We build wire bond inspection machines and need a camera head with lighting and its own motorised focus.
The head hangs on the machine's XY gantry and looks straight down on the bonded part.

1. Volume: 60 heads a year.
2. Mounting: an upright gantry face with four M5 screws, 70 mm apart across and 46 mm apart in height.
3. Focus: 32 mm of vertical travel between end stops, 20 mm/s, 150 N rated thrust, in steps of 0.02 mm or finer. The machine must know the position and get a signal before either end stop.
4. With the power cut, the focus must not sink.
5. Picture: half scale (0.5x), with wires at different heights shown at the same scale. It must be possible to square and centre the picture after assembly.
6. Light: flashes along the line of view, and from low, middle and high angles round the part, with each of four sides switched separately.
7. Free height between head and part, in focus: at least 9 mm.
8. The gantry shakes the head at up to 1 g. The spot in view may move by 0.01 mm at most.
9. Room: 300 mm wide, 200 mm deep and 500 mm high, with cables and focus travel.
10. Mass: 7 kg at most, with cables.
11. The machine provides 24 V DC, a two-phase stepper driver, a frame grabber for two Camera Link cables, and a stop circuit that cuts motor and flashes. The head may draw 40 W.
12. Duty: round the clock in a closed machine at up to 35 °C.

The maker has its own machining, grinding, sheet metal and electronics shops, and regular suppliers of castings, mouldings, printed parts, extrusions, springs, coatings, optics and drive components.

## Design

**What has to move, and how hard**

1. **All the optics move together.** Moving only the lens would change its distance to the sensor, and with it focus and scale. So lighting, lens and camera ride on one slide, which weighs about 35 N. The load cases are that weight, 1 g of shaking, and the motor driving into an end stop.

2. **The lens is telecentric, 0.5x,** so height does not change scale. Its working distance is 140 mm and its front stands 129 mm above the underside of the light ring. That leaves 140 − 129 = 11 mm above the part.

**Getting the view into 500 mm**

3. **The view is folded to the right above the lens.** With the camera upright, the sensor would lie 90 mm above the rear glass, at 438 mm. The camera's back would be at 458 mm and its plugs at 478 mm. With 32 mm of travel that makes 510 mm, before the cables turn. Folded, the highest point is the upper fan's screws, at 411.5 mm, or 443.5 mm with the slide up.

4. **The fold is adjustable.** The mirror's cover stands on three adjusting screws and is pulled down by disc springs. The mirror is bonded on three 4 mm pads, so that the cover's bending does not reach it. The camera turns with its adapter in the mirror block until the picture is square; two cone-point screws then draw it home.

**A focus that steps finely and stays up**

5. **A ball screw, 8 mm with 2 mm lead, is coupled directly to a 200-step motor.** One step is 2/200 = 0.01 mm, and 20 mm/s is 600 rpm. A belt on a 15-tooth pulley of 2 mm pitch would move 30 mm a turn: 0.15 mm a step, and far too much load for the unpowered motor.

6. **Torque.** 150 N needs 150 × 0.002/(2π × 0.9) = 0.053 Nm. The motor gives 0.14 Nm at 0.6 A, or about 400 N at the nut, and the end stops' 14 × 6 mm tabs take that at 400 × 8.5/84 = 40 MPa, against 275 for 6061-T6. The buffers see 10 MPa across their 7 mm body and 20 MPa on their 5 mm flat face, which their maker has to confirm.

7. **Two balance springs replace a brake.** They pull 25 N at the bottom and 16 N at the top, so at rest 10 to 19 N stays on the nut, always on the same flank. The 19 N asks 19 × 2/(2π) = 6 mNm of a 20 mNm detent. Without springs it would be 11 mNm. With the springs, a 1 g jolt raises the 6 to 17 mNm, a thin margin that a test has to confirm.

8. **Screw bearings.** A back-to-back angular contact pair in the motor bracket takes thrust both ways. The screw's lower end is free. Bearing seat and motor pilot bore are machined in one set-up, and the coupling's spider takes up the remaining offset.

9. **Bracket screws.** Three M3 screws hold the bracket on the plate's top edge. When the slide is driven down with 400 N, the bracket tips about the front edge: 400 × 30/4.5 = 2,670 N, or 890 N a screw. That is 177 MPa on 5.03 mm², against 450 for A2-70, the class to order.

**Holding the picture still at 1 g**

10. **Two 12 mm rails stand 110 mm apart, with two blocks each.** A single rail would resist the twist from sideways shaking with only its own track width. The slide's weight acts at most 65 mm behind the screw, and puts up to 35 × 65/61 = 37 N on the upper and on the lower pair of blocks.

11. **The lens stands on ribs.** The lens saddle could be screwed to the carriage's 8 mm prongs alone. Instead, each side cheek rises behind its prong as a rib 8 mm wide and 39 mm deep. Against the prong beside it, 23.5 × 8 mm, the second moment is 39,500 to 1,000 mm⁴, some 39 times as much.

12. **The main plate is 12 mm aluminium, with side ribs that bring its edges to 24 mm.** One rail lies against a milled shoulder.

**Light from every side**

13. **A twelve-sided dome carries three tiers of LEDs,** at roughly 72, 50 and 30° from the axis, in four quadrants. A half mirror between dome and lens adds light along the view. That makes 3 × 4 + 1 = 13 channels of 50 mA. A plain ring light has one angle only.

14. **The two lower tiers are plug-in modules,** wired on the bench. The dome's four screws are unequally spaced, so it fits one way only.

**Knowing where the slide is**

15. **A 1000-line encoder sits on the motor's rear shaft.** Two fork light barriers switch 1 mm before the polyurethane buffers, which leaves 30 mm between signals.

**Cables that follow the focus**

16. **Power and control leads and the earth strap** run in a rolling U of 34 mm radius, clipped at both ends. One data cable rides with the slide, so the machine's cable on its plug needs slack for the stroke. The other takes up the stroke in a hanging U. The motor's phases run in a screened quad and cross no board.

**Making 60 a year**

- Plate, bracket, carriage, cheeks, lens mounts and mirror block: milled 6061, anodised. At this volume no casting or moulding tool is justified. The main plate is roughed and released before finishing, so that it moves before its rail seats are cut.
- Bearing spacer and camera adapter: turned.
- Shelf, flag, tie lugs, shrouds and LED carriers: laser-cut, and bent where needed.
- Dome frame and rim: nylon powder printing, which forms windows, hooks and bosses together.
- Balance springs: wound to drawing.
- Bought: motor, encoder, screw, bearings, guides, coupling, forks, buffers, disc springs, lens, mirrors, camera, fans, plugs and cables.

**Assembly and service**

1. Fit the rails, then the limit plate with forks and buffers, then the guide blocks.
2. Build bearings, screw and nut in the bracket. Set it on the plate, then add coupling, motor and encoder.
3. Dowel and screw both cheeks to the splitter housing, then fit them to the carriage. Only the left cheek is doweled there, so nothing is forced.
4. Screw the carriage to the blocks, the nut block last, and hook in the springs from behind.
5. Add dome, lens, and the mirror block with its camera.
6. Add boards, shelf and harness. Check cable slack over the stroke, then align the picture.

For service, once their leads are unplugged and untied, the dome comes off with four screws and the camera unit with two clamp screws.

**Check against the brief**

- Volume: met; no piece needs a dedicated mould or die.
- Mounting: met, four M5 threads on 70 × 46 mm.
- Travel: met, 32 mm between buffers.
- Step: met, 0.01 mm of 0.02.
- Thrust and speed: 150 N needs 0.053 of 0.14 Nm; torque at 600 rpm to be tested.
- Position and end signals: met, by encoder and forks, after a homing run at each start.
- Power off: met by calculation at rest, 6 mNm against 20 mNm; with a 1 g jolt it is 17 mNm, to be tested. For a power cut in motion, the run-on has to be worked out.
- Picture: 0.5x met; squaring and centring are provided for.
- Light: met, three tiers in four quadrants plus axial light.
- Free height: met, 11 mm against 9.
- Shaking: estimated at 0.004 mm of 0.01, but not shown; guides, lens clamp and camera overhang have to be calculated, and the head is to be tested.
- Room: met without the machine's own plugs, about 265 × 180 × 445 mm of 300 × 200 × 500 with cables and travel. Loose plugs reach 6.5 mm forward of the mounting plane, above the plate; unless the buyer confirms a gap there, they must be tied further back.
- Mass: met by estimate, 6 kg of 7 with harness; to be weighed.
- Power: camera 6 W, fans 2 W, light 1.6 W on average and logic 1.3 W make 11 W. That leaves 29 W for the motor, or 15 W during a flash, when the light takes 15.6 W; to be tested. Forks, probe and lamp leads come on top.
- Duty: two finned sinks with fans cool the camera; its temperature at 35 °C is to be tested. Wear life is open until the buyer gives the focus moves a day.

Still open:

- The data cables bend on about three diameters, where five to six is usual, so a high-flex type rated for it must be found, or the bends widened.
- The harness turns on about two diameters at its clip, where it lies still; if its maker forbids that, the clip must move.
- The camera hangs on the lens clamp without a bracket of its own, and gets one if the spot moves too far.
- There is no brake, so power-off holding rests on springs and detent. If they fall short, the motor needs one.

design.py (build123d, millimetres) builds the pieces and their assembly, and ends with product, the parts list, where each made piece names the folder of its shop programs. Its other words: bodies: what moves as one, the first standing still; joins: how the copies of a body hold; joints: a tree, each at 0 in the pose drawn; stops: copies that meet at the end of a range; couples: gears, screws, belts and cables; springs: their two ends; cables: drawn only; order: each copy with the way it comes from, and how far; show: about six seconds of the product at work; stands: false if it is held, hung or bolted down; mounted: what a wall, door or bench holds; part_of: the larger machine; in_place: wound, tied or threaded where it sits; yearly: how many are made in a year; spec: the ratings, loads, sizes and flows of such a product; drives: what moves each axis; tools: tool points with their payload; unit: two parts of one bought reducer or screw; tolerances: datums, sizes and fits that matter, by piece. Part 1 of 4:

FILE: design.py
"""Camera head for wire bond inspection: a focus slide that carries lighting dome, lens, folding mirror and camera."""

import math
from dataclasses import dataclass
from itertools import product as combinations

from build123d import *


RIGHT, LEFT, BACK, FRONT, UP, DOWN = (1, 0, 0), (-1, 0, 0), (0, 1, 0), (0, -1, 0), (0, 0, 1), (0, 0, -1)
ON, UNDER = (Align.CENTER, Align.CENTER, Align.MIN), (Align.CENTER, Align.CENTER, Align.MAX)
PITCH = {2: 0.4, 2.5: 0.45, 3: 0.5, 4: 0.7, 5: 0.8}
CLEAR = {2: 2.4, 2.5: 2.9, 3: 3.4, 4: 4.5}
DRILL_POINT = 140
LEAD_IN = 0.4


def grid(xs, ys, zs):
    """All points with these coordinates; each is one number or several."""
    return list(combinations(*(v if isinstance(v, (list, tuple)) else [v] for v in (xs, ys, zs))))


def both(v, about=0):
    return [about - v, about + v]


def polar(r, angle, z):
    """A point round an upright axis; the angle counts from the front toward the right."""
    return r * math.sin(math.radians(angle)), -r * math.cos(math.radians(angle)), z


def block(x0, x1, y0, y1, z0, z1, mode=Mode.ADD):
    with Locations(((x0 + x1) / 2, (y0 + y1) / 2, (z0 + z1) / 2)):
        Box(abs(x1 - x0), abs(y1 - y0), abs(z1 - z0), mode=mode)


def disc(d, z0, z1, mode=Mode.ADD):
    with Locations((0, 0, z0)):
        Cylinder(d / 2, z1 - z0, align=ON, mode=mode)


def outline(plane, corners):
    """A sketch through corners (u, v) or (u, v, radius)."""
    with BuildSketch(plane) as sketch:
        Polygon(*[c[:2] for c in corners], align=None)
        for u, v, radius in (c for c in corners if len(c) > 2):
            fillet(sketch.vertices().sort_by_distance((u, v, 0))[0], radius)
    return sketch.sketch


def mirrored(half):
    """The corners of a right half, and those of the left half after them."""
    return half + [(-c[0], *c[1:]) for c in reversed(half)]


@dataclass(frozen=True)
class Holes:
    """A pattern of like holes, with their mouths at points and facing out."""
    out: tuple
    points: list
    d: float
    depth: float
    kind: str = "drilled"  # or tapped, reamed, bored
    blind: bool = False
    counterbore: tuple = (0, 0)
    countersink: float = 0

    @property
    def drill(self):
        return {"tapped": self.d - PITCH.get(self.d, 0), "reamed": round(self.d - 0.2, 1)}.get(self.kind, self.d)

    @property
    def drill_depth(self):
        return self.depth + self.blind * {"tapped": 3 * PITCH.get(self.d, 0), "reamed": 1}.get(self.kind, 0)

    def seats(self, at=Location(), lift=0):
        """Where the screws' heads bear."""
        return [at * Plane(p, z_dir=self.out).location * Pos(0, 0, lift - self.counterbore[1]) for p in self.points]

    def cut(self):
        r, core = self.d / 2, self.drill / 2
        mouth = self.countersink / 2 or r + LEAD_IN * (self.kind == "bored")
        side = [(mouth, 0), (r, r - mouth)] if mouth > r else [(r, 0)]
        if self.counterbore[0]:
            side = [(self.counterbore[0] / 2, 0), (self.counterbore[0] / 2, -self.counterbore[1]), (r, -self.counterbore[1])]
        side.append((r, -self.depth))
        if self.drill_depth > self.depth:
            side += [(core, -self.depth), (core, -self.drill_depth)]
        point = self.blind * core / math.tan(math.radians(DRILL_POINT / 2))
        with BuildPart(mode=Mode.PRIVATE) as tool:
            revolve(outline(Plane.XZ, [(0, 0), *side, (0, -self.drill_depth - point)]), Axis.Z)
        with Locations(*[Plane(p, z_dir=self.out).location for p in self.points]):
            add(tool.part, mode=Mode.SUBTRACT)

    def threads(self):
        return [{"male": False, "d": self.d, "pitch": PITCH[self.d], "from": list(p), "to": [a - self.depth * b for a, b in zip(p, self.out)]} for p in self.points]


def drill(*patterns):
    for holes in patterns:
        holes.cut()


def tapped(out, points, d, depth, blind=True):
    return Holes(out, points, d, depth, "tapped", blind)


# ---------------------------------------------------------------- axes
PLATE_Z = 55  # lower edge of the main plate over the underside of the light ring
SCREW_Y = 30  # ball screw behind the mounting face
OPTIC_Y = 95  # optical axis behind the mounting face
STROKE, LEAD = 32, 2  # between the buffers

# ---------------------------------------------------------------- guides: MGN12 rail, MGN12C block
RAIL_X, RAIL_Z = 55, 59
RAIL_W, RAIL_H, RAIL_L, RAIL_PITCH, RAIL_END = 12, 8, 150, 25, 10
BLOCK_W, BLOCK_L, BLOCK_STEEL_L, BLOCK_GAP, GUIDE_H = 27, 34.7, 21.7, 3, 13
BLOCK_ZS, BLOCK_HOLE_X, BLOCK_HOLE_Z = (84, 145), 10, 7.5
RAIL_HOLE_ZS = [RAIL_END + k * RAIL_PITCH for k in range(6)]
RAIL_HOLES = Holes(BACK, grid(0, RAIL_H, RAIL_HOLE_ZS), 3.5, RAIL_H, counterbore=(6, 4.5))
BLOCK_TAPS = tapped(BACK, grid(both(BLOCK_HOLE_X), GUIDE_H, both(BLOCK_HOLE_Z)), 3, 3.5)

# ---------------------------------------------------------------- main plate; origin: middle of the mounting face's lower edge
PLATE_W, PLATE_H, PLATE_T = 156, 199, 12
NECK_W, SHOULDER_H, SHOULDER_DIP = 100, 151, 6
EAR_W, EAR_H, RIB_D = 16, 8, 24
RIB_W = 7
NOTCH_W, NOTCH_H, PLATE_CORNER = 31, 28, 3.5
GROOVE_Z, GROOVE_W, GROOVE_D = 15, 3, 1.5
DATUM_W, DATUM_H, DATUM_L = 2.5, 2, 135  # the left rail lies against this shoulder
FACE_X, FACE_Z, FACE_RISE = 42, 36, 37
LIMIT_W, LIMIT_H, LIMIT_EDGE, LIMIT_Y, LIMIT_PLAY = 92, 80, 5, 5, 0.2  # the limit plate and its pocket
CHANNEL_X, CHANNEL_W, CHANNEL_D = -25.5, 7, 5  # way of the fork leads
FUNNEL_X, FUNNEL_ZS = -39.5, (115, 128)  # where the channel gathers them from the pocket
SPRING_X, SPRING_Y, SPRING_TOP, SPRING_FOOT = 46.5, 39, 238, 84  # in the open behind the carriage
FOOT_SCREW_XS, FOOT_SCREW_Y = (-15.5, 0, 15.5), 4.5
LUG_SCREW_X, LUG_SCREW_STEP = 39.5, 5
HOST_TAPS = tapped(FRONT, grid(both(35), 0, (132, 178)), 5, 7)
FACE_HOLES = Holes(FRONT, grid(both(FACE_X), 0, (FACE_Z, FACE_Z + FACE_RISE)), CLEAR[3], LIMIT_Y, countersink=6.8)
PIN_HOLES = Holes(FRONT, [*grid(-52, 0, (131, 136.5)), (21, 0, 11.5)], 2, 2.5, blind=True)
RAIL_TAPS = tapped(BACK, grid(both(RAIL_X), PLATE_T, [RAIL_Z - PLATE_Z + z for z in RAIL_HOLE_ZS]), 3, 5.5)
PLATE_POST_TAPS = tapped(BACK, grid(both(SPRING_X), PLATE_T, SPRING_TOP - PLATE_Z), 3, 6)
EARTH_WASHER_T, EARTH_LUG_T = 0.4, 0.8  # the washer's teeth cut through the anodic coat
RIB_X = (RIB_W - PLATE_W) / 2
EARTH_TAP = tapped(BACK, [(RIB_X, RIB_D, 100)], 3, 7)
RIB_CLIP_TAP = tapped(BACK, [(RIB_X, RIB_D, 128)], 3, 7)
FOOT_TAPS = tapped(UP, grid(FOOT_SCREW_XS, FOOT_SCREW_Y, PLATE_H), 3, 7)
LUG_TAPS = tapped(UP, grid(both(LUG_SCREW_STEP, -LUG_SCREW_X) + both(LUG_SCREW_STEP, LUG_SCREW_X), PLATE_T / 2, PLATE_H), 3, 6)
EAR_TAPS = tapped(UP, grid(both((PLATE_W - EAR_W) / 2), 4.5, SHOULDER_H), 4, 8)
PLATE_TOP = PLATE_Z + PLATE_H


def make_main_plate():
    half, neck, ear = PLATE_W / 2, NECK_W / 2, PLATE_W / 2 - EAR_W
    with BuildPart() as plate:
        extrude(outline(Plane.XZ, mirrored([
            (NOTCH_W / 2, NOTCH_H, PLATE_CORNER), (NOTCH_W / 2, 0), (half, 0), (half, SHOULDER_H), (ear, SHOULDER_H),
            (ear, SHOULDER_H - SHOULDER_DIP, PLATE_CORNER), (neck, SHOULDER_H - SHOULDER_DIP, PLATE_CORNER), (neck, PLATE_H)])), PLATE_T, dir=BACK)
        rib = [(half - RIB_W, 0), (half, 0), (half, SHOULDER_H), (ear, SHOULDER_H), (ear, SHOULDER_H - EAR_H), (half - RIB_W, SHOULDER_H - EAR_H, PLATE_CORNER)]
        for side in (1, -1):
            extrude(outline(Plane.XZ, [(side * c[0], *c[1:]) for c in rib]), RIB_D, dir=BACK)
        block(-RAIL_X - RAIL_W / 2 - DATUM_W, -RAIL_X - RAIL_W / 2, PLATE_T, PLATE_T + DATUM_H, 0, DATUM_L)
        with BuildSketch(Plane.XZ.offset(-LIMIT_Y)):
            with Locations((0, FACE_Z - LIMIT_EDGE + LIMIT_H / 2)):
                RectangleRounded(LIMIT_W + 2 * LIMIT_PLAY, LIMIT_H + 2 * LIMIT_PLAY, LIMIT_EDGE + LIMIT_PLAY)
        extrude(amount=-PLATE_T, mode=Mode.SUBTRACT)
        left, right = both(CHANNEL_W / 2, CHANNEL_X)
        extrude(outline(Plane.XZ.offset(-PLATE_T), [(right, FACE_Z), (right, PLATE_H), (left, PLATE_H), (left, FUNNEL_ZS[1], CHANNEL_W), (FUNNEL_X, FUNNEL_ZS[0], CHANNEL_W),
                                                    (FUNNEL_X, FACE_Z)]), CHANNEL_D, dir=FRONT, mode=Mode.SUBTRACT)
        block(-half, half, 0, GROOVE_D, GROOVE_Z, GROOVE_Z + GROOVE_W, Mode.SUBTRACT)
        drill(HOST_TAPS, FACE_HOLES, PIN_HOLES, RAIL_TAPS, PLATE_POST_TAPS, EARTH_TAP, RIB_CLIP_TAP, FOOT_TAPS, LUG_TAPS, EAR_TAPS)
    return plate.part


def rail_section(play):
    half, top = RAIL_W / 2 + play, RAIL_H + play
    return outline(Plane.XY, mirrored([(half, 0), (half, 4.5 + play), (half - 1, 5.3 + play), (half - 1, 6.1 - play), (half, 6.9 - play), (half, top)]))


def make_rail():
    with BuildPart() as rail:
        extrude(rail_section(0), RAIL_L, dir=UP)
        drill(RAIL_HOLES)
    return rail.part


def make_guide_block():
    with BuildPart() as guide:
        block(*both(BLOCK_W / 2), BLOCK_GAP, GUIDE_H, *both(BLOCK_STEEL_L / 2))
        block(*both(BLOCK_W / 2 - 0.5), BLOCK_GAP, GUIDE_H - 0.5, *both(BLOCK_L / 2))
        extrude(rail_section(0.03), BLOCK_L, both=True, mode=Mode.SUBTRACT)
        drill(BLOCK_TAPS)
    return guide.part


# ---------------------------------------------------------------- tie lugs on the plate's top corners, for the host's cables; origin: between their screws
LUG_T, LUG_BEND, LUG_H, LUG_INNER, LUG_OUTER = 1, 1, 19, 9, NECK_W / 2 - LUG_SCREW_X
LUG_SLOT_W, LUG_SLOT_H, LUG_SLOT_Z = 6, 2.5, 14
LUG_HOLES = Holes(UP, grid(both(LUG_SCREW_STEP), 0, LUG_T), CLEAR[3], LUG_T)


def make_tie_lug():
    with BuildPart() as lug:
        extrude(outline(Plane.XZ, [(-LUG_INNER, 0), (LUG_OUTER, 0, LUG_BEND + LUG_T), (LUG_OUTER, LUG_H), (LUG_OUTER - LUG_T, LUG_H),
                                   (LUG_OUTER - LUG_T, LUG_T, LUG_BEND), (-LUG_INNER, LUG_T)]), PLATE_T / 2, both=True)
        with BuildSketch(Plane.YZ):
            with Locations((0, LUG_SLOT_Z)):
                SlotOverall(LUG_SLOT_W, LUG_SLOT_H)
        extrude(amount=LUG_OUTER, mode=Mode.SUBTRACT)
        drill(LUG_HOLES)
    return lug.part


# ---------------------------------------------------------------- limit plate, forks, buffers, dog and flag
CARRIAGE_Y = PLATE_T + GUIDE_H
LIMIT_T, LIMIT_Z = 5, PLATE_Z + FACE_Z
DOG_Z, DOG_W, DOG_H, DOG_T, DOG_SCREW_X = 116, 24, 10, 9.5, 7.5
BUFFER_D, BUFFER_H, BUFFER_STEM, BUFFER_BARB, BUFFER_Y = 7, 3, 4, (5, 1.5), 18.5
STOP_W, STOP_T, STOP_H = 14, 6, 17.5
STOP_FACES = (DOG_Z - DOG_H / 2 - BUFFER_H - LIMIT_Z, DOG_Z + DOG_H / 2 + STROKE + BUFFER_H - LIMIT_Z)
FORK_X, FORK_OVERRUN = -22, 1
FORK_W, FORK_T, FORK_H, FORK_SLOT, FORK_FOOT, FORK_FOOT_T, FORK_HOLE_X, FORK_HOLE_Z = 13.4, 6, 12, 6, 9.5, 3, 3.5, 6.2
FORK_ZS = (DOG_Z - DOG_H / 2 + FORK_OVERRUN - LIMIT_Z, DOG_Z + DOG_H / 2 + STROKE - FORK_OVERRUN - LIMIT_Z)
FLAG_T, FLAG_BEND, FLAG_VANE = 1, 1, 7.5
LIMIT_TAPS = tapped(BACK, grid(both(FACE_X), LIMIT_T, (0, FACE_RISE)), 3, LIMIT_T, blind=False)
FORK_TAPS = tapped(BACK, grid(both(FORK_HOLE_X, FORK_X), LIMIT_T, (FORK_ZS[0] - FORK_HOLE_Z, FORK_ZS[1] + FORK_HOLE_Z)), 2.5, LIMIT_T, blind=False)
LEAD_CLIP_TAP = tapped(BACK, [(-28, LIMIT_T, sum(FORK_ZS) / 2)], 3, LIMIT_T, blind=False)
LOWER_BUFFER_HOLE = Holes(DOWN, [(0, BUFFER_Y - LIMIT_Y, STOP_FACES[0] - STOP_T)], BUFFER_STEM, STOP_T)
UPPER_BUFFER_HOLE = Holes(UP, [(0, BUFFER_Y - LIMIT_Y, STOP_FACES[1] + STOP_T)], BUFFER_STEM, STOP_T)
DOG_HOLES = Holes(FRONT, grid(both(DOG_SCREW_X), -DOG_T, 0), CLEAR[3], DOG_T, counterbore=(6, 3.3))
FLAG_HOLES = Holes(FRONT, grid(both(DOG_SCREW_X), -FLAG_T, 0), CLEAR[3], FLAG_T)


def make_limit_plate():
    with BuildPart() as plate:
        with BuildSketch(Plane.XZ):
            with Locations((0, LIMIT_H / 2 - LIMIT_EDGE)):
                RectangleRounded(LIMIT_W, LIMIT_H, LIMIT_EDGE)
        extrude(amount=-LIMIT_T)
        for face, away in zip(STOP_FACES, (-1, 1)):
            block(*both(STOP_W / 2), 0, STOP_H, face, face + away * STOP_T)
        drill(LIMIT_TAPS, FORK_TAPS, LEAD_CLIP_TAP, LOWER_BUFFER_HOLE, UPPER_BUFFER_HOLE)
    return plate.part


def make_buffer():
    with BuildPart() as buffer:
        disc(BUFFER_D, 0, BUFFER_H)
        fillet(buffer.edges().group_by(Axis.Z)[-1], 1)
        disc(BUFFER_STEM, -STOP_T, 0)
        with Locations((0, 0, -STOP_T)):
            Cone(BUFFER_STEM / 2 - 0.5, BUFFER_BARB[0] / 2, BUFFER_BARB[1], align=UNDER)
    return buffer.part


def make_fork():
    with BuildPart() as fork:
        block(*both(FORK_W / 2), 0, FORK_H, *both(FORK_T / 2))
        block(*both(FORK_SLOT / 2), FORK_H - FORK_SLOT, FORK_H, *both(FORK_T / 2), Mode.SUBTRACT)
        block(*both(FORK_W / 2), 0, FORK_FOOT_T, 0, FORK_FOOT)
        drill(Holes(BACK, grid(both(FORK_HOLE_X), FORK_FOOT_T, FORK_HOLE_Z), CLEAR[2.5], FORK_FOOT_T))
    return fork.part


def make_stop_dog():
    with BuildPart() as dog:
        block(*both(DOG_W / 2), -DOG_T, 0, *both(DOG_H / 2))
        drill(DOG_HOLES)
    return dog.part


def make_flag():
    outer, inner = FORK_X - FLAG_T / 2, FORK_X + FLAG_T / 2
    with BuildPart() as flag:
        extrude(outline(Plane.XY, [(DOG_W / 2, 0), (outer, 0, FLAG_BEND + FLAG_T), (outer, -FLAG_VANE), (inner, -FLAG_VANE),
                                   (inner, -FLAG_T, FLAG_BEND), (DOG_W / 2, -FLAG_T)]), DOG_H / 2, both=True)
        drill(FLAG_HOLES)
    return flag.part


# ---------------------------------------------------------------- balance springs and their posts
# The pair pulls 25 N at the bottom and 16 N at the top, always less than the slide's 35 N, so the nut bears on one flank through the whole stroke.
# They are close-wound, with 2.4 N of initial tension each; the free length is inside the loops, which reach round the posts' necks
SPRING_OD, SPRING_WIRE, SPRING_COILS, SPRING_FREE = 8, 0.8, 85, 82
POST_D, POST_NECK, POST_THREAD, POST_HEAD = 5, 3, 5, 3
SPRING_L = SPRING_TOP - SPRING_FOOT - POST_D


def make_balance_spring():
    # The loops at its ends lie in the posts' grooves; it is drawn as the tube between the posts
    with BuildPart() as spring:
        disc(SPRING_OD, 0, SPRING_L)
        disc(SPRING_OD - 2 * SPRING_WIRE, 0, SPRING_L, Mode.SUBTRACT)
    return spring.part


def make_spring_post(groove):
    with BuildPart() as post:
        disc(POST_D, 0, groove + POST_HEAD)
        disc(POST_D, *both(SPRING_WIRE, groove), Mode.SUBTRACT)
        disc(POST_NECK, -POST_THREAD, groove + POST_HEAD)
        key_socket(POST_D / 2, groove + POST_HEAD, POST_HEAD / 2)
    return post.part


# ---------------------------------------------------------------- motor bracket; origin: on the screw's axis, level with the plate's top edge
MOTOR_W, MOTOR_PILOT, MOTOR_HOLE = 42, 22, 17.5  # 42 frame with a 22 pilot, screwed from above at its corners
TOWER_H, FOOT_T, STEP_H = 50, 6.5, 4
WINDOW_W, WINDOW_FLOOR, WINDOW_TOP, WINDOW_CORNER, MOUTH_W = 30, 10, 46, 3.5, 19
BEARING_BORE, BEARING_OD, BEARING_W, BEARING_SPLIT, BEARING_LIP = 6, 17, 6, 11, 13.5  # a matched pair of 706 bearings back to back
CAP_W, CAP_T, CAP_HOLE, CAP_CORNER = 22, 4, 8, 3
CAP_REAR_HOLE = 13  # the rear screws stand back, so that their key holes leave the motor's pilot bore whole
CAP_SCREWS = (both(CAP_HOLE), (-CAP_HOLE, CAP_REAR_HOLE))
# The pair is ground for a preload of 20 N, reached when the lock nut closes the inner rings. The cap only clamps the outer rings, face on face, and loads no ball
CAP_Z = WINDOW_FLOOR + 0.7  # the outer rings stand out of their seat by more than the pair's width tolerance of 0.5
BEARING_Z = CAP_Z - 2 * BEARING_W
FOOT_HOLES = Holes(UP, grid(FOOT_SCREW_XS, FOOT_SCREW_Y - SCREW_Y, FOOT_T), CLEAR[3], FOOT_T)
MOTOR_TAPS = tapped(UP, grid(both(MOTOR_HOLE), both(MOTOR_HOLE), TOWER_H), 3, 6.5)
# The pilot bore, 22 H7, is bored in one set-up with the bearing seat and centres the motor; the coupling's spider takes up the 0.1 of offset that is left at most
PILOT_BORE = Holes(UP, [(0, 0, TOWER_H)], MOTOR_PILOT, TOWER_H - WINDOW_TOP, "bored")
KEY_HOLES = Holes(UP, grid(*CAP_SCREWS, TOWER_H), 6.5, TOWER_H - WINDOW_TOP)
BEARING_SEAT = Holes(UP, [(0, 0, WINDOW_FLOOR)], BEARING_OD, WINDOW_FLOOR - BEARING_Z, "bored")
SCREW_PASS = Holes(DOWN, [(0, 0, -STEP_H)], BEARING_LIP, BEARING_Z + STEP_H)
CAP_TAPS = tapped(DOWN, grid(*CAP_SCREWS, -STEP_H), 3, WINDOW_FLOOR + STEP_H, blind=False)
BRACKET_CLIP_TAP = tapped(LEFT, [(-MOTOR_W / 2, 7, 41)], 3, (MOTOR_W - WINDOW_W) / 2, blind=False)
CAP_HOLES = Holes(UP, grid(*CAP_SCREWS, CAP_T), CLEAR[3], CAP_T)
CAP_BORE = Holes(UP, [(0, 0, CAP_T)], BEARING_LIP, CAP_T)


def make_motor_bracket():
    half, step = MOTOR_W / 2, PLATE_T - SCREW_Y
    with BuildPart() as bracket:
        extrude(outline(Plane.YZ, [(-SCREW_Y, 0), (step, 0), (step, -STEP_H), (half, -STEP_H), (half, TOWER_H), (-half, TOWER_H),
                                   (-half, FOOT_T), (-SCREW_Y, FOOT_T)]), half, both=True)
        with BuildSketch(Plane.XZ):
            with Locations((0, (WINDOW_FLOOR + WINDOW_TOP) / 2)):
                RectangleRounded(WINDOW_W, WINDOW_TOP - WINDOW_FLOOR, WINDOW_CORNER)
        extrude(amount=half, both=True, mode=Mode.SUBTRACT)
        block(*both(MOUTH_W / 2), -half, 0, WINDOW_TOP, TOWER_H, Mode.SUBTRACT)
        drill(PILOT_BORE, KEY_HOLES, BEARING_SEAT, SCREW_PASS, CAP_TAPS, FOOT_HOLES, MOTOR_TAPS, BRACKET_CLIP_TAP)
    return bracket.part


def make_bearing_cap():
    with BuildPart() as cap:
        with BuildSketch():
            with Locations((0, -CAP_W / 2)):
                RectangleRounded(CAP_W, CAP_W + CAP_REAR_HOLE - CAP_HOLE, CAP_CORNER, align=(Align.CENTER, Align.MIN))
        extrude(amount=CAP_T)
        drill(CAP_BORE, CAP_HOLES)
    return cap.part


def make_ring(bore, outside, height, edge=0):
    with BuildPart() as ring:
        disc(outside, 0, height)
        disc(bore, 0, height, Mode.SUBTRACT)
        if edge:
            chamfer(ring.edges().filter_by(GeomType.CIRCLE), edge)
    return ring.part


# ---------------------------------------------------------------- ball screw 8 x 2 with an SFK0802 nut; origin: the bearing shoulder
SCREW_D, SCREW_L, JOURNAL_L, LOCK_THREAD_L, LOCK_PITCH, SHAFT_D = 8, 97, 16, 6.5, 0.75, 5
LOCK_FLATS, LOCK_D, LOCK_H = 12, 14.5, 5  # bearing lock nut RN6
SPACER_OD, SPACER_H, SPACER_BORE, SPACER_EDGE = 9, 5, 6.1, 0.2
NUT_Z, NUT_D, NUT_L, NUT_FLANGE_D, NUT_FLANGE_T, NUT_FLATS, NUT_HOLE_X = 172, 14, 12, 27, 4, 18, 10.5
COUPLING_Z, COUPLING_D, COUPLING_L, HUB_L = 275.5, 14, 22, 7
JAW_BORE, JAW_ANGLE, JAW_GAP, SLIT_W, CLAMP_X, CLAMP_SEAT = 6, 45, 1, 0.6, 4, 2.2
SHOULDER_Z = PLATE_TOP + BEARING_Z
CLAMP_TAP = tapped(FRONT, [(-CLAMP_X, SLIT_W / 2, HUB_L / 2)], 2, 6, blind=False)
CLAMP_HOLE = Holes(FRONT, [(-CLAMP_X, -COUPLING_D / 2, HUB_L / 2)], 2.2, COUPLING_D / 2, counterbore=(4, COUPLING_D / 2 - CLAMP_SEAT))
LOCK_TAP = tapped(FRONT, [(0, -LOCK_FLATS / 2, LOCK_H / 2)], 3, (LOCK_FLATS - BEARING_BORE) / 2 + 0.4, blind=False)
NUT_HOLES = Holes(DOWN, grid(both(NUT_HOLE_X), 0, -NUT_FLANGE_T), CLEAR[3], NUT_FLANGE_T)


def make_bearing_spacer():
    return make_ring(SPACER_BORE, SPACER_OD, SPACER_H, SPACER_EDGE)


def make_ball_screw():
    with BuildPart() as screw:
        disc(SCREW_D, -SCREW_L, 0)
        disc(BEARING_BORE, 0, JOURNAL_L + LOCK_THREAD_L)
        disc(SHAFT_D, 0, COUPLING_Z + HUB_L - SHOULDER_Z)
        ends = screw.edges().filter_by(GeomType.CIRCLE).group_by(Axis.Z)
        chamfer(ends[0] + ends[-1], LEAD_IN)
    return screw.part


def make_ball_nut():
    with BuildPart() as nut:
        disc(NUT_FLANGE_D, -NUT_FLANGE_T, 0)
        Box(NUT_FLANGE_D, NUT_FLATS, NUT_FLANGE_T, align=UNDER, mode=Mode.INTERSECT)
        disc(NUT_D - 0.03, 0, NUT_L)
        disc(SCREW_D + 0.06, -NUT_FLANGE_T, NUT_L, Mode.SUBTRACT)
        drill(NUT_HOLES)
    return nut.part


def make_lock_nut():
    with BuildPart() as nut:
        with BuildSketch():
            Rectangle(LOCK_FLATS, LOCK_FLATS)
            Circle(LOCK_D / 2, mode=Mode.INTERSECT)
            Circle(BEARING_BORE / 2, mode=Mode.SUBTRACT)
        extrude(amount=LOCK_H)
        drill(LOCK_TAP)
    return nut.part


def jaws(z0, z1, angles, mode):
    """Coupling jaws, each a sector about one of the angles."""
    for angle in angles:
        plane = Plane.XZ.rotated((0, 0, angle - JAW_ANGLE / 2))
        revolve(outline(plane, [(JAW_BORE / 2, z0), (COUPLING_D / 2, z0), (COUPLING_D / 2, z1), (JAW_BORE / 2, z1)]), Axis.Z, JAW_ANGLE, mode=mode)


def make_coupling_hub():
    with BuildPart() as hub:
        disc(COUPLING_D, 0, HUB_L)
        disc(SHAFT_D, 0, HUB_L, Mode.SUBTRACT)
        block(-COUPLING_D / 2, 0, *both(SLIT_W / 2), 0, HUB_L, Mode.SUBTRACT)
        jaws(HUB_L, COUPLING_L - HUB_L - JAW_GAP, (-60, 120), Mode.ADD)
        drill(CLAMP_HOLE, CLAMP_TAP)
    return hub.part


def make_coupling_spider():
    with BuildPart() as spider:
        disc(COUPLING_D, HUB_L, COUPLING_L - HUB_L)
        jaws(HUB_L, COUPLING_L - HUB_L, (-60, 30, 120, 210), Mode.SUBTRACT)
    return spider.part


# ---------------------------------------------------------------- stepper motor; origin: middle of its flange
MOTOR_Z = PLATE_TOP + TOWER_H
MOTOR_L, MOTOR_EAR_T, FRONT_CAP_T, REAR_CAP_T, SCALLOP = 60, 4.5, 8.5, 9, 14.5
ROTOR_D, WINDING_D, PILOT_H, REAR_SHAFT, REAR_PILOT, REAR_HOLE = 24, 34, 2, 11, 12, 6.5
TERMINAL_L, TERMINAL_W = 12.5, 16
# The rotor runs in the motor's own two ball bearings, apart from the ball screw's; they are drawn as plain bores in flange and end cap
MOTOR_HOLES = Holes(UP, grid(both(MOTOR_HOLE), both(MOTOR_HOLE), MOTOR_EAR_T), CLEAR[3], MOTOR_EAR_T)
REAR_TAPS = tapped(UP, grid(both(REAR_HOLE), both(REAR_HOLE), MOTOR_L), 2.5, 5.5)


def motor_section(z):
    half = MOTOR_W / 2
    corner = [(half, SCALLOP), (SCALLOP, SCALLOP, 3), (SCALLOP, half)]
    return outline(Plane.XY.offset(z), mirrored([(c[0], -c[1], *c[2:]) for c in reversed(corner)] + corner))


def make_motor_flange():
    with BuildPart() as flange:
        with BuildSketch():
            RectangleRounded(MOTOR_W, MOTOR_W, 2)
        extrude(amount=MOTOR_EAR_T)
        extrude(motor_section(0), FRONT_CAP_T, dir=UP)
        disc(MOTOR_PILOT - 0.04, -PILOT_H, 0)
        disc(SHAFT_D + 0.06, -PILOT_H, FRONT_CAP_T, Mode.SUBTRACT)
        drill(MOTOR_HOLES)
    return flange.part


def make_motor_stator():
    top = MOTOR_L - REAR_CAP_T
    with BuildPart() as stator:
        extrude(motor_section(FRONT_CAP_T), top - FRONT_CAP_T, dir=UP)
        disc(ROTOR_D + 0.4, FRONT_CAP_T, top, Mode.SUBTRACT)
        disc(WINDING_D, FRONT_CAP_T, FRONT_CAP_T + 3, Mode.SUBTRACT)
        disc(WINDING_D, top - 3, top, Mode.SUBTRACT)
    return stator.part


def make_motor_end_cap():
    with BuildPart() as cap:
        extrude(motor_section(MOTOR_L - REAR_CAP_T), REAR_CAP_T, dir=UP)
        block(-MOTOR_W / 2 - TERMINAL_L, 0, *both(TERMINAL_W / 2), MOTOR_L - REAR_CAP_T, MOTOR_L)
        disc(REAR_PILOT - 0.02, MOTOR_L, MOTOR_L + PILOT_H)
        disc(SHAFT_D + 0.06, MOTOR_L - REAR_CAP_T, MOTOR_L + PILOT_H, Mode.SUBTRACT)
        drill(REAR_TAPS)
    return cap.part


def make_motor_rotor():
    with BuildPart() as rotor:
        disc(SHAFT_D, COUPLING_Z + COUPLING_L - HUB_L - MOTOR_Z, MOTOR_L + REAR_SHAFT)
        chamfer(rotor.edges().filter_by(GeomType.CIRCLE), LEAD_IN)
        disc(ROTOR_D, FRONT_CAP_T + 3, MOTOR_L - REAR_CAP_T - 3)
        disc(SHAFT_D + 3, FRONT_CAP_T + 0.1, MOTOR_L - REAR_CAP_T - 0.1)
    return rotor.part


# ---------------------------------------------------------------- encoder and shelf; origin: on the motor's axis, at their undersides
ENCODER_Z = MOTOR_Z + MOTOR_L
CASE_LEFT, CASE_RIGHT, CASE_D, CASE_H, CASE_CORNER = -26, 15, 32, 13.5, 2
LID_T, SEAM, PRY_X, PRY_W, PRY_H = 5, 0.3, -22, 2.4, 1.5
CASE_FLOOR, CASE_WALL, WHEEL_ROOM, READER_ROOM, LID_ROOM = 3.5, 2, 26.6, 20, 2.5
WHEEL_D, WHEEL_Z, WHEEL_T, WHEEL_HUB = 24, 9, 0.6, 9
READER_LEFT, READER_RIGHT, READER_W, READER_H, READER_SCREW_X, READER_SCREW_Y = -22.5, -9, 17, 9, -17, 5.5
READER_PIN_D, READER_PIN_L, READER_PIN_XS = 2, 2, (-20.5, -11.5)
SHELF_LEFT, SHELF_BACK, SHELF_T = -82, 26, 2.5
SHELF_SCREWS = grid((-22.5, 12), both(13), 0)
SHELF_Z = ENCODER_Z + CASE_H + LID_T
INTERFACE_X, INTERFACE_Y, INTERFACE_W, INTERFACE_D, INTERFACE_HOLE = -54, 5, 54, 40, (23.5, 16.5)
STANDOFF_D, STANDOFF_L = 4.2, 6
# The motor's rear pilot centres the housing and two pins place the reader in it, to 0.05 of the shaft; the wheel's hub stops on the shaft's end
CASE_HOLES = Holes(UP, grid(both(REAR_HOLE), both(REAR_HOLE), CASE_FLOOR), CLEAR[2.5], CASE_FLOOR)
CASE_PILOT_BORE = Holes(DOWN, [(0, 0, 0)], REAR_PILOT, CASE_FLOOR, "bored")
READER_PIN_HOLES = Holes(DOWN, grid(READER_PIN_XS, 0, 0), READER_PIN_D + 0.02, CASE_FLOOR, "reamed")
READER_TAPS = tapped(UP, grid(READER_SCREW_X, both(READER_SCREW_Y), CASE_FLOOR), 2, CASE_FLOOR, blind=False)
SHELF_TAPS = tapped(UP, [(x, y, CASE_H) for x, y, _ in SHELF_SCREWS], 2, 5.5)
WHEEL_TAP = tapped(RIGHT, [(WHEEL_HUB / 2, 0, 6.7)], 2, (WHEEL_HUB - SHAFT_D) / 2 + 0.25, blind=False)
WHEEL_KEY_HOLE = Holes(RIGHT, [(CASE_RIGHT, *WHEEL_TAP.points[0][1:])], 3, CASE_WALL + 0.5)
WIRE_EXIT = Holes(LEFT, [(CASE_LEFT, 4, 8)], 4.5, CASE_WALL + 0.5)
LID_HOLES = Holes(UP, [(x, y, LID_T) for x, y, _ in SHELF_SCREWS], CLEAR[2], LID_T)
SHELF_HOLES = Holes(UP, [(x, y, SHELF_T) for x, y, _ in SHELF_SCREWS], CLEAR[2], SHELF_T)
STANDOFF_HOLES = Holes(UP, grid(both(INTERFACE_HOLE[0], INTERFACE_X), both(INTERFACE_HOLE[1], INTERFACE_Y), SHELF_T), STANDOFF_D, SHELF_T, "reamed")


def case_outline():
    with BuildSketch() as sketch:
        with Locations(((CASE_LEFT + CASE_RIGHT) / 2, 0)):
            RectangleRounded(CASE_RIGHT - CASE_LEFT, CASE_D, CASE_CORNER)
    return sketch.sketch


def case_room(z):
    with BuildSketch(Plane.XY.offset(z)) as sketch:
        Circle(WHEEL_ROOM / 2)
        RectangleRounded(-CASE_LEFT - CASE_WALL, READER_ROOM, 3.2, align=(Align.MAX, Align.CENTER))
    return sketch.sketch


def make_encoder_housing():
    with BuildPart() as case:
        extrude(case_outline(), CASE_H)
        chamfer(case.edges().group_by(Axis.Z)[-1], SEAM)
        extrude(case_room(CASE_FLOOR), CASE_H, mode=Mode.SUBTRACT)
        with BuildSketch():
            with Locations((PRY_X, -CASE_D / 2)):
                SlotOverall(2 * PRY_W, PRY_W, rotation=90)
        extrude(amount=PRY_H, mode=Mode.SUBTRACT)
        drill(CASE_HOLES, CASE_PILOT_BORE, READER_PIN_HOLES, READER_TAPS, SHELF_TAPS, WIRE_EXIT, WHEEL_KEY_HOLE)
    return case.part


def make_encoder_lid():
    with BuildPart() as lid:
        extrude(case_outline(), LID_T)
        chamfer(lid.edges().group_by(Axis.Z)[0], SEAM)
        extrude(case_room(0), LID_ROOM, mode=Mode.SUBTRACT)
        drill(LID_HOLES)
    return lid.part


def make_encoder_wheel():
    with BuildPart() as wheel:
        disc(WHEEL_HUB, CASE_FLOOR + 1, REAR_SHAFT + 1)
        disc(WHEEL_D, WHEEL_Z, WHEEL_Z + WHEEL_T)
        disc(SHAFT_D + 0.02, 0, REAR_SHAFT, Mode.SUBTRACT)
        drill(WHEEL_TAP)
    return wheel.part


def make_encoder_reader():
    with BuildPart() as reader:
        block(READER_LEFT, READER_RIGHT, *both(READER_W / 2), CASE_FLOOR, CASE_FLOOR + READER_H)
        disc(WHEEL_D + 1, WHEEL_Z - 0.4, WHEEL_Z + WHEEL_T + 0.4, Mode.SUBTRACT)
        with Locations(*grid(READER_PIN_XS, 0, CASE_FLOOR)):
            Cylinder(READER_PIN_D / 2, READER_PIN_L, align=UNDER)
        chamfer(reader.edges().group_by(Axis.Z)[0], LEAD_IN)
        drill(Holes(UP, [(x, y, z + READER_H) for x, y, z in READER_TAPS.points], CLEAR[2], READER_H))
    return reader.part


def make_shelf():
    with BuildPart() as shelf:
        with BuildSketch():
            with Locations((SHELF_LEFT, -CASE_D / 2)):
                RectangleRounded(CASE_RIGHT - SHELF_LEFT, SHELF_BACK + CASE_D / 2, CASE_CORNER, align=Align.MIN)
        extrude(amount=SHELF_T)
        drill(SHELF_HOLES, STANDOFF_HOLES)
    return shelf.part


# ---------------------------------------------------------------- carriage, nut block and cheeks; origin: on the carriage's front, at the dome's roof
DOME_H = 62
CARRIAGE_T, CARRIAGE_W, CARRIAGE_FOOT, CARRIAGE_H, CARRIAGE_CORNER = 8, 138, 4, 101, 5
PRONG_X, PRONG_H = 41, 171
SLOTS = ((7, 59), (17.5, 98), (24, 153))  # half width and floor: for the screw, the nut block and the motor bracket
NUT_BLOCK_H, NUT_BLOCK_W, NUT_BLOCK_BACK, WING_W, WING_T, WING_SCREW_X = 16, 28, 10, 54, 8, 22
SPLITTER_W = 56
CHEEK_T, CHEEK_L, CHEEK_H, CHEEK_CORNER, CHEEK_SCREW_ZS, CHEEK_DOWEL_ZS = 8, 116, 66, 8, (11, 55, 95, 135), (22, 115)
# Each cheek rises as a rib behind the carriage's prong, and the saddle stands on it: on their guides the optics ring at 200 Hz, and 1 g moves the viewed spot 0.004
RISER_L, RISER_FILLET, RISER_SCREW_Y = 39, 6.5, 33
CHEEK_X, CHEEK_Y = (SPLITTER_W + CHEEK_T) / 2, CARRIAGE_Y + CARRIAGE_T
DOWEL_D, DOWEL_L, DOWEL_PRESS, DOWEL_SLIP = 3, 12, 2.98, 3.02
SADDLE_Z, LEG_X, LEG_W, LEG_H, LEG_SCREW_ZS = 205, 30, 12, 27, (5, 22)
RISER_H = SADDLE_Z - DOME_H
DOME_SCREW_YS = (-44, 49)  # unequal, so that the dome fits one way only
SPLITTER_SCREWS, SPLITTER_PINS = ((-20, -27), (27, 20)), ((35, -28), (35, 14))
DRIVER_Y, DRIVER_Z, DRIVER_L, DRIVER_H, DRIVER_HOLE, DRIVER_GAP = 82, 102, 70, 50, (30, 20), 3
BLOCK_HOLES = Holes(BACK, [(x + dx, CARRIAGE_T, z + dz - DOME_H) for x in both(RAIL_X) for z in BLOCK_ZS for dx, _, dz in BLOCK_TAPS.points], CLEAR[3], CARRIAGE_T, counterbore=(6, 3))
WING_HOLES = Holes(BACK, grid(both(WING_SCREW_X), CARRIAGE_T, NUT_Z + NUT_BLOCK_H / 2 - DOME_H), CLEAR[4], CARRIAGE_T)
CHEEK_HOLES = Holes(FRONT, grid(both(CHEEK_X), 0, CHEEK_SCREW_ZS), CLEAR[4], CARRIAGE_T, counterbore=(7.5, 4.2))
LEG_HOLES = Holes(FRONT, grid(both(LEG_X), 0, [RISER_H + z for z in LEG_SCREW_ZS]), CLEAR[4], CARRIAGE_T, counterbore=(7.5, 4.2))
# Both cheeks are doweled and screwed to the splitter housing first. Only the left one is doweled to the carriage, so the right one takes up the housing's tolerance in its screw holes
CARRIAGE_DOWELS = Holes(BACK, grid(-CHEEK_X, CARRIAGE_T, CHEEK_DOWEL_ZS) + grid(both(LEG_X), CARRIAGE_T, RISER_H + LEG_H / 2), DOWEL_PRESS, CARRIAGE_T, "reamed")
DOG_TAPS = tapped(FRONT, grid(both(DOG_SCREW_X), 0, DOG_Z - DOME_H), 3, CARRIAGE_T, blind=False)
CARRIAGE_POST_TAPS = tapped(BACK, grid(both(SPRING_X), CARRIAGE_T, SPRING_FOOT - DOME_H), 3, CARRIAGE_T, blind=False)
NUT_SEAT = Holes(DOWN, [(0, 0, 0)], NUT_D, NUT_BLOCK_H, "bored")
NUT_TAPS = tapped(DOWN, grid(both(NUT_HOLE_X), 0, 0), 3, 7)
WING_TAPS = tapped(BACK, grid(both(WING_SCREW_X), CARRIAGE_Y - SCREW_Y, NUT_BLOCK_H / 2), 4, WING_T, blind=False)
CHEEK_TAPS = tapped(FRONT, grid(0, 0, CHEEK_SCREW_ZS), 4, 9.5)
CHEEK_DOWELS = Holes(FRONT, grid(0, 0, CHEEK_DOWEL_ZS), DOWEL_SLIP, 6, "reamed", blind=True)
DOME_TAPS = tapped(DOWN, grid(0, [OPTIC_Y - CHEEK_Y + y for y in DOME_SCREW_YS], 0), 4, 8.5)
RISER_TAP = tapped(UP, [(0, RISER_SCREW_Y, RISER_H)], 4, 9.5)
SPLITTER_HOLES = Holes(LEFT, [(-CHEEK_T / 2, OPTIC_Y - CHEEK_Y + y, CHEEK_H / 2 + z) for y, z in SPLITTER_SCREWS], CLEAR[4], CHEEK_T)
SPLITTER_PIN_HOLES = Holes(LEFT, [(-CHEEK_T / 2, OPTIC_Y - CHEEK_Y + y, CHEEK_H / 2 + z) for y, z in SPLITTER_PINS], DOWEL_SLIP, CHEEK_T, "reamed")
CHEEK_CLIP_TAP = tapped(LEFT, [(-CHEEK_T / 2, 95, 61)], 3, CHEEK_T, blind=False)
DRIVER_TAPS = tapped(LEFT, grid(-CHEEK_T / 2, both(DRIVER_HOLE[0], DRIVER_Y - CHEEK_Y), both(DRIVER_HOLE[1], DRIVER_Z - DOME_H)), 3, CHEEK_T, blind=False)


def make_carriage():
    (screw, screw_z), (nut, nut_z), (tower, tower_z) = SLOTS
    with BuildPart() as carriage:
        extrude(outline(Plane.XZ, mirrored([
            (CARRIAGE_W / 2, CARRIAGE_FOOT, 2), (CARRIAGE_W / 2, CARRIAGE_H, 2), (PRONG_X, CARRIAGE_H, CARRIAGE_CORNER), (PRONG_X, PRONG_H, 2), (tower, PRONG_H),
            (tower, tower_z, CARRIAGE_CORNER), (nut, tower_z), (nut, nut_z, CARRIAGE_CORNER), (screw, nut_z), (screw, screw_z, CARRIAGE_CORNER)])), CARRIAGE_T, dir=BACK)
        drill(BLOCK_HOLES, WING_HOLES, CHEEK_HOLES, LEG_HOLES, CARRIAGE_DOWELS, DOG_TAPS, CARRIAGE_POST_TAPS)
    return carriage.part


def make_nut_block():
    face = CARRIAGE_Y - SCREW_Y
    with BuildPart() as nut_block:
        extrude(outline(Plane.XY, mirrored([(WING_W / 2, face - WING_T), (WING_W / 2, face), (NUT_BLOCK_W / 2, face, 3.2), (NUT_BLOCK_W / 2, NUT_BLOCK_BACK, 2)])), NUT_BLOCK_H, dir=UP)
        drill(NUT_SEAT, NUT_TAPS, WING_TAPS)
    return nut_block.part


def make_cheek():
    with BuildPart() as cheek:
        extrude(outline(Plane.YZ, [(0, 0), (CHEEK_L, 0), (CHEEK_L, CHEEK_H, CHEEK_CORNER), (RISER_L, CHEEK_H, RISER_FILLET), (RISER_L, RISER_H), (0, RISER_H)]), CHEEK_T / 2, both=True)
        drill(CHEEK_TAPS, CHEEK_DOWELS, DOME_TAPS, RISER_TAP, SPLITTER_HOLES, SPLITTER_PIN_HOLES, CHEEK_CLIP_TAP, DRIVER_TAPS)
    return cheek.part


# ---------------------------------------------------------------- lens and its split collar; origin: on the optical axis, at the collar's underside
LENS_D, COLLAR_D, COLLAR_H, COLLAR_GAP = 65, 76, 50, 1
LENS_RING_D, LENS_RING_H, LENS_CONE = 67, 12, ((29, 5), (23, 10), (20, 12))
LENS_SCREW_D, LENS_SCREW_ANGLE, LENS_SCREW_Z = 2.5, -60, 9
LENS_FRONT, LENS_TUBE_D, LENS_NOSE_D, LENS_NOSE_L, LENS_LIP = 129, 40, 32, 13, 1.5
# A pin in the saddle clocks the lens, and a pin in the mirror block clocks the block on the lens, to 0.1 degree together
LENS_PIN_L, HEAD_PIN_D, HEAD_PIN_L, HEAD_PIN_R, PIN_REACH, PIN_SLOT_L = 8, 2.5, 6, 18.5, 2, 5
FLANGE_X, FLANGE_T, SADDLE_FLANGE_T, COLLAR_SCREW_X, COLLAR_SCREW_ZS, COLLAR_FILLET = 47, 20, 14, 41.5, (6.5, 20.5), 6.5
HEAD_Z, SADDLE_WEB = 344, -COLLAR_D / 2 - 1
FRONT_GROUP, REAR_GROUP = (LENS_FRONT + 3, 54, 30), (HEAD_Z - 14, 22, 18)  # height, diameter and thickness
LEG_TAPS = tapped(FRONT, grid(both(LEG_X), CHEEK_Y - OPTIC_Y, LEG_SCREW_ZS), 4, 9.5)
LEG_SLOTS, LEG_SLOT_DEPTH = grid(both(LEG_X), CHEEK_Y - OPTIC_Y, LEG_H / 2), 5.5  # upright, as the cheeks set the saddle's height
RISER_HOLES = Holes(UP, grid(both(CHEEK_X), CHEEK_Y + RISER_SCREW_Y - OPTIC_Y, LEG_H), CLEAR[4], LEG_H)
LENS_PIN_HOLE = Holes(FRONT, [(0, SADDLE_WEB, LEG_H / 2)], DOWEL_PRESS, -SADDLE_WEB - LENS_D / 2 + 0.1, "reamed")
COLLAR_TAPS = tapped(BACK, grid(both(COLLAR_SCREW_X), -COLLAR_GAP / 2, COLLAR_SCREW_ZS), 4, 10.2)
COLLAR_HOLES = Holes(BACK, grid(both(COLLAR_SCREW_X), COLLAR_GAP / 2 + FLANGE_T, COLLAR_SCREW_ZS), CLEAR[4], FLANGE_T)


def half_collar(side):
    """The half ring on one side of the split."""
    disc(COLLAR_D, 0, COLLAR_H)
    block(*both(FLANGE_X), side * COLLAR_GAP / 2, -side * COLLAR_D, 0, COLLAR_H, Mode.SUBTRACT)


def lens_seat():
    drill(Holes(UP, [(0, 0, COLLAR_H)], LENS_D, COLLAR_H, "bored"))


def pin_slots(mouths, depth):
    """Upright slots for dowels, with their mouths to the front."""
    with BuildPart(mode=Mode.PRIVATE) as slots:
        with BuildSketch(*[Plane(mouth, x_dir=UP, z_dir=BACK) for mouth in mouths]):
            SlotOverall(PIN_SLOT_L, DOWEL_SLIP)
        extrude(amount=depth)
    add(slots.part, mode=Mode.SUBTRACT)


def make_lens_saddle():
    foot, split = CHEEK_Y - OPTIC_Y, -COLLAR_GAP / 2
    inner, outer = both(LEG_W / 2, LEG_X)
    with BuildPart() as saddle:
        half_collar(-1)
        extrude(outline(Plane.XY, mirrored([(inner, SADDLE_WEB, COLLAR_FILLET), (inner, foot), (outer, foot), (outer, split - SADDLE_FLANGE_T, COLLAR_FILLET),
                                            (FLANGE_X, split - SADDLE_FLANGE_T), (FLANGE_X, split)])), LEG_H, dir=UP)
        lens_seat()
        pin_slots(LEG_SLOTS, LEG_SLOT_DEPTH)
        drill(LEG_TAPS, RISER_HOLES, LENS_PIN_HOLE, COLLAR_TAPS)
    return saddle.part


def make_lens_cap():
    split, back = COLLAR_GAP / 2, COLLAR_GAP / 2 + FLANGE_T
    with BuildPart() as cap:
        half_collar(1)
        block(*both(FLANGE_X), split, back, 0, LEG_H)
        roots = cap.edges().filter_by(Axis.Z).filter_by(lambda e: abs(e.center().Y - back) < 0.01 and abs(e.center().X) < COLLAR_D / 2)
        fillet(roots, COLLAR_FILLET)
        lens_seat()
        drill(COLLAR_HOLES)
    return cap.part


def lens_cell(z, d, thickness):
    """The barrel's bore at a lens group, from the shoulder above it to the retaining ring under it."""
    top, edge, lip = z + thickness - SADDLE_Z, z + d / 12 - SADDLE_Z, d / 2 - LENS_LIP
    return [(lip, top + 5), (lip, top), (d / 2, top), (d / 2, edge), (lip, edge - LENS_LIP / 3), (lip, z - 3 - SADDLE_Z)]

def make_lens():
    front, ring, tube, nose = LENS_FRONT - SADDLE_Z, COLLAR_H + LENS_RING_H, HEAD_Z - SADDLE_Z, LENS_NOSE_D / 2 - 0.01
    outside = [(LENS_D / 2, front), (LENS_D / 2, COLLAR_H), (LENS_RING_D / 2, COLLAR_H), (LENS_RING_D / 2, ring), *[(r, ring + z) for r, z in LENS_CONE],
               (LENS_TUBE_D / 2, tube), (nose, tube), (nose, tube + LENS_NOSE_L)]
    inside = [*lens_cell(*REAR_GROUP), (4, tube - 22), (17.5, tube - 24), (17.5, ring + 8), (29, COLLAR_H), (29, front + 40), *lens_cell(*FRONT_GROUP)]
    with BuildPart() as lens:
        revolve(outline(Plane.XZ, outside + inside), Axis.Z)
        pin_slots([(0, -LENS_D / 2, LEG_H / 2)], PIN_REACH + 0.5)
        block(*both(HEAD_PIN_D / 2 + 0.01), HEAD_PIN_R - HEAD_PIN_D / 2 - 0.5, LENS_TUBE_D, tube - PIN_REACH - 0.5, tube, Mode.SUBTRACT)
        drill(Holes(polar(1, LENS_SCREW_ANGLE, 0), [polar(LENS_RING_D / 2, LENS_SCREW_ANGLE, COLLAR_H + LENS_SCREW_Z)], LENS_SCREW_D, 1))
    return lens.part


def make_lens_group(d, thickness):
    """A group of glass elements, with one flat and one convex face."""
    with BuildPart() as group:
        with BuildSketch(Plane.XZ):
            with BuildLine():
                Polyline((0, thickness), (d / 2, thickness), (d / 2, d / 12))
                TangentArc((0, 0), (d / 2, d / 12), tangent=(1, 0))
                Line((0, 0), (0, thickness))
            make_face()
        revolve(axis=Axis.Z)
    return group.part


# ---------------------------------------------------------------- beam splitter and axial light; origin: middle of the half mirror
SPLITTER_Z, SPLITTER_HALF, SPLITTER_BACK = DOME_H + CHEEK_H / 2, CHEEK_H / 2, 43
CAVITY, LIGHT_ROOM, LEDGE, CAVITY_CORNER, APERTURE = 29, 26, 18, 4.5, 40
HALF_MIRROR = (50, 60, 2)
DIFFUSER_D, DIFFUSER_T, DIFFUSER_SEAT, DIFFUSER_DEPTH = 45.6, 2, 46, 12
PANEL_W, PANEL_HOLE, BOARD_T = 54, 22, 1.6
SPIGOT_D, SPIGOT_H = 51.6, 1.5
LEFT_TAPS, RIGHT_TAPS = (tapped(out, [(out[0] * SPLITTER_W / 2, y, z) for y, z in SPLITTER_SCREWS], 4, 9.5) for out in (LEFT, RIGHT))
LEFT_DOWELS, RIGHT_DOWELS = (Holes(out, [(out[0] * SPLITTER_W / 2, y, z) for y, z in SPLITTER_PINS], DOWEL_PRESS, DOWEL_L / 2 + 0.5, "reamed", blind=True) for out in (LEFT, RIGHT))
PANEL_TAPS = tapped(BACK, grid(both(PANEL_HOLE), SPLITTER_BACK, both(PANEL_HOLE)), 3, 5.5)


def make_splitter_housing():
    dip = 2 * LEDGE - LIGHT_ROOM
    with BuildPart() as housing:
        block(*both(SPLITTER_W / 2), -SPLITTER_HALF, SPLITTER_BACK, *both(SPLITTER_HALF))
        extrude(outline(Plane.YZ, [(-CAVITY, -CAVITY, CAVITY_CORNER), (-LEDGE, -LEDGE), (-dip, -LIGHT_ROOM, CAVITY_CORNER), (LIGHT_ROOM, -LIGHT_ROOM, CAVITY_CORNER),
                                   (LIGHT_ROOM, dip, CAVITY_CORNER), (LEDGE, LEDGE), (CAVITY, CAVITY, CAVITY_CORNER), (-CAVITY, CAVITY, CAVITY_CORNER)]),
                SPLITTER_W / 2, both=True, mode=Mode.SUBTRACT)
        disc(APERTURE, *both(SPLITTER_HALF), Mode.SUBTRACT)
        disc(SPIGOT_D + 0.4, -SPLITTER_HALF, SPIGOT_H + 0.5 - SPLITTER_HALF, Mode.SUBTRACT)
        drill(Holes(BACK, [(0, SPLITTER_BACK, 0)], APERTURE, SPLITTER_BACK - LEDGE, counterbore=(DIFFUSER_SEAT, DIFFUSER_DEPTH)))
        drill(LEFT_TAPS, RIGHT_TAPS, LEFT_DOWELS, RIGHT_DOWELS, PANEL_TAPS)
    return housing.part


def make_pane(width, length, thickness):
    with BuildPart() as pane:
        Box(width, length, thickness, align=ON)
    return pane.part


def make_diffuser():
    with BuildPart() as diffuser:
        disc(DIFFUSER_D, 0, DIFFUSER_T)
    return diffuser.part


# ---------------------------------------------------------------- lighting dome; origin: on the optical axis, at the underside of the rim
FACETS, FACET = 12, 30
RIM_FLATS, RIM_H, RIM_POST_H, RIM_POST_W, RIM_POCKET_Z = 156, 7, 15.5, 9.6, 3.5
RIM_BORE, RIM_SCREW_R = 127, 68.5
CARRIER_IN, CARRIER_T, CARRIER_BEND, BAND_H = 76.2, 0.8, 1, 8.5
WIDE_TAB, NARROW_TAB, TAB_SLIT, TAB_LEAN, TAB_ROOT = 15.6, 5.5, 1, 6, 1.5
LOWER_BAND_TOP, LOWER_BAND_END, LOWER_NARROW_END = 34, 16, 6.5
UPPER_BAND_TOP, UPPER_BAND_END, UPPER_WIDE_END, UPPER_NARROW_END = 58, 19.9, 41.5, 34.5
# Each carrier is a module with its three LED boards, wired on the bench and plugged into the ring board. An upper one is bonded to its three holders and comes off
# sideways with their screws; a lower one stands on three feet that are screwed to the rim, and comes off with it. None is bonded to the dome
WALL_D, WALL_BORE, SEAT_APOTHEM, ROOF_T, CROWN_D, BAND_PLAY = 147, 141, 73.7, 4, 48, 0.3
LED_BOARD_W, LED_BOARD_H, LED_BOARD_T, LED_PAD_X, LED_PAD_PITCH, LOWER_LED_Z = 14, 10, 1, 5.7, 3, 14
LOWER_WINDOW_W, LOWER_WINDOW_TOP, UPPER_WINDOW_W = 17, 23, 27
TOE_R, TOE_SCREW_R, TAPPING_PILOT = 67, 70, 1.7
HOOK_W, HOOK_H, HOOK_R, HOOK_BORE, HOOK_MOUTH, HOOK_ZS = 5, 3, 69.2, 2.2, 1.4, (29, 45)  # they hold the lower modules' leads out of the light
HOLDER_W, HOLDER_FOOT, HOLDER_SCREW_X, HOLDER_SCREW_Z = 15, 34.5, -4, 37.3
HOLDER_TOP, WEDGE_Z, WEDGE_Y, WEDGE_ANGLE, WEDGE_FILLET, HOLDER_BOSS_L = 49.2, 41.5, 71, 50, 2.1, 7.5
RING_BOARD_D, RING_BOARD_BORE, RING_HOLE_R, RING_SOCKET_R, MODULE_SOCKET_R, RING_BOSS_H = 96, 50, 28.5, 42.5, 43.5, 2
LOWER_ANGLES, UPPER_ANGLES = [k * FACET for k in range(FACETS)], [(k + 0.5) * FACET for k in range(FACETS)]
LOWER_QUADRANTS, UPPER_QUADRANTS = LOWER_ANGLES[2::3], UPPER_ANGLES[1::3]
LOWER_SOCKET_ANGLES, UPPER_SOCKET_ANGLES = [a - 39 for a in LOWER_QUADRANTS], [a + 24 for a in UPPER_QUADRANTS]  # between the roof's screws
NARROW_X = WIDE_TAB / 2 + TAB_SLIT
RING_BOARD_Z = DOME_H - ROOF_T - RING_BOSS_H
RING_HOLES = [polar(RING_HOLE_R, a, 0)[:2] for a in (45, 135, 225, 315)]
RIM_HOLES = Holes(DOWN, [polar(RIM_SCREW_R, a, 0) for a in UPPER_ANGLES[::2]], 3.4, RIM_H, counterbore=(6.2, 3))
ROOF_HOLES = Holes(DOWN, grid(both(CHEEK_X), DOME_SCREW_YS, DOME_H - ROOF_T), CLEAR[4], ROOF_T)
HOLDER_HOLE = Holes(FRONT, [(HOLDER_SCREW_X, -CARRIER_IN, HOLDER_SCREW_Z)], 2.5, CARRIER_IN - SEAT_APOTHEM)
TOE_HOLE = Holes(UP, [(0, -TOE_SCREW_R, RIM_H + CARRIER_T)], 2.4, CARRIER_T)
TOE_PILOTS = Holes(UP, [polar(TOE_SCREW_R, a, RIM_H) for a in LOWER_ANGLES], TAPPING_PILOT, RIM_H)
WEDGE_TIP = (HOLDER_TOP - WEDGE_Z) / math.tan(math.radians(WEDGE_ANGLE)) - WEDGE_Y


def prism(apothem, z0, z1, turn=0, mode=Mode.ADD):
    """A twelve-sided prism; unturned, it has a flat to the front."""
    with BuildPart(mode=Mode.PRIVATE) as solid:
        with BuildSketch(Plane.XY.offset(z0)) as section:
            RegularPolygon(apothem, FACETS, major_radius=False, rotation=FACET / 2 + turn)
            fillet(section.vertices(), CARRIER_BEND)
        extrude(amount=z1 - z0)
    add(solid.part, mode=mode)


def round_dome(angles):
    return Locations(*[Rot(0, 0, a) for a in angles])


def tab_side(top, end):
    """The inner face of a narrow tab: its root, its knee and its tip."""
    knee = top - BAND_H - TAB_ROOT
    return (-CARRIER_IN, top - BAND_H), (-CARRIER_IN, knee), ((knee - end) * math.tan(math.radians(TAB_LEAN)) - CARRIER_IN, end)


def make_lead_hook():
    with BuildPart(mode=Mode.PRIVATE) as hook:
        block(*both(HOOK_W / 2), -WALL_BORE / 2 - 1, HOOK_BORE - HOOK_R, 0, HOOK_H)
        with Locations((0, -HOOK_R)):
            Cylinder(HOOK_BORE / 2, HOOK_H, align=ON, mode=Mode.SUBTRACT)
        block(*both(HOOK_MOUTH / 2), -HOOK_R, 0, 0, HOOK_H, Mode.SUBTRACT)
    return hook.part
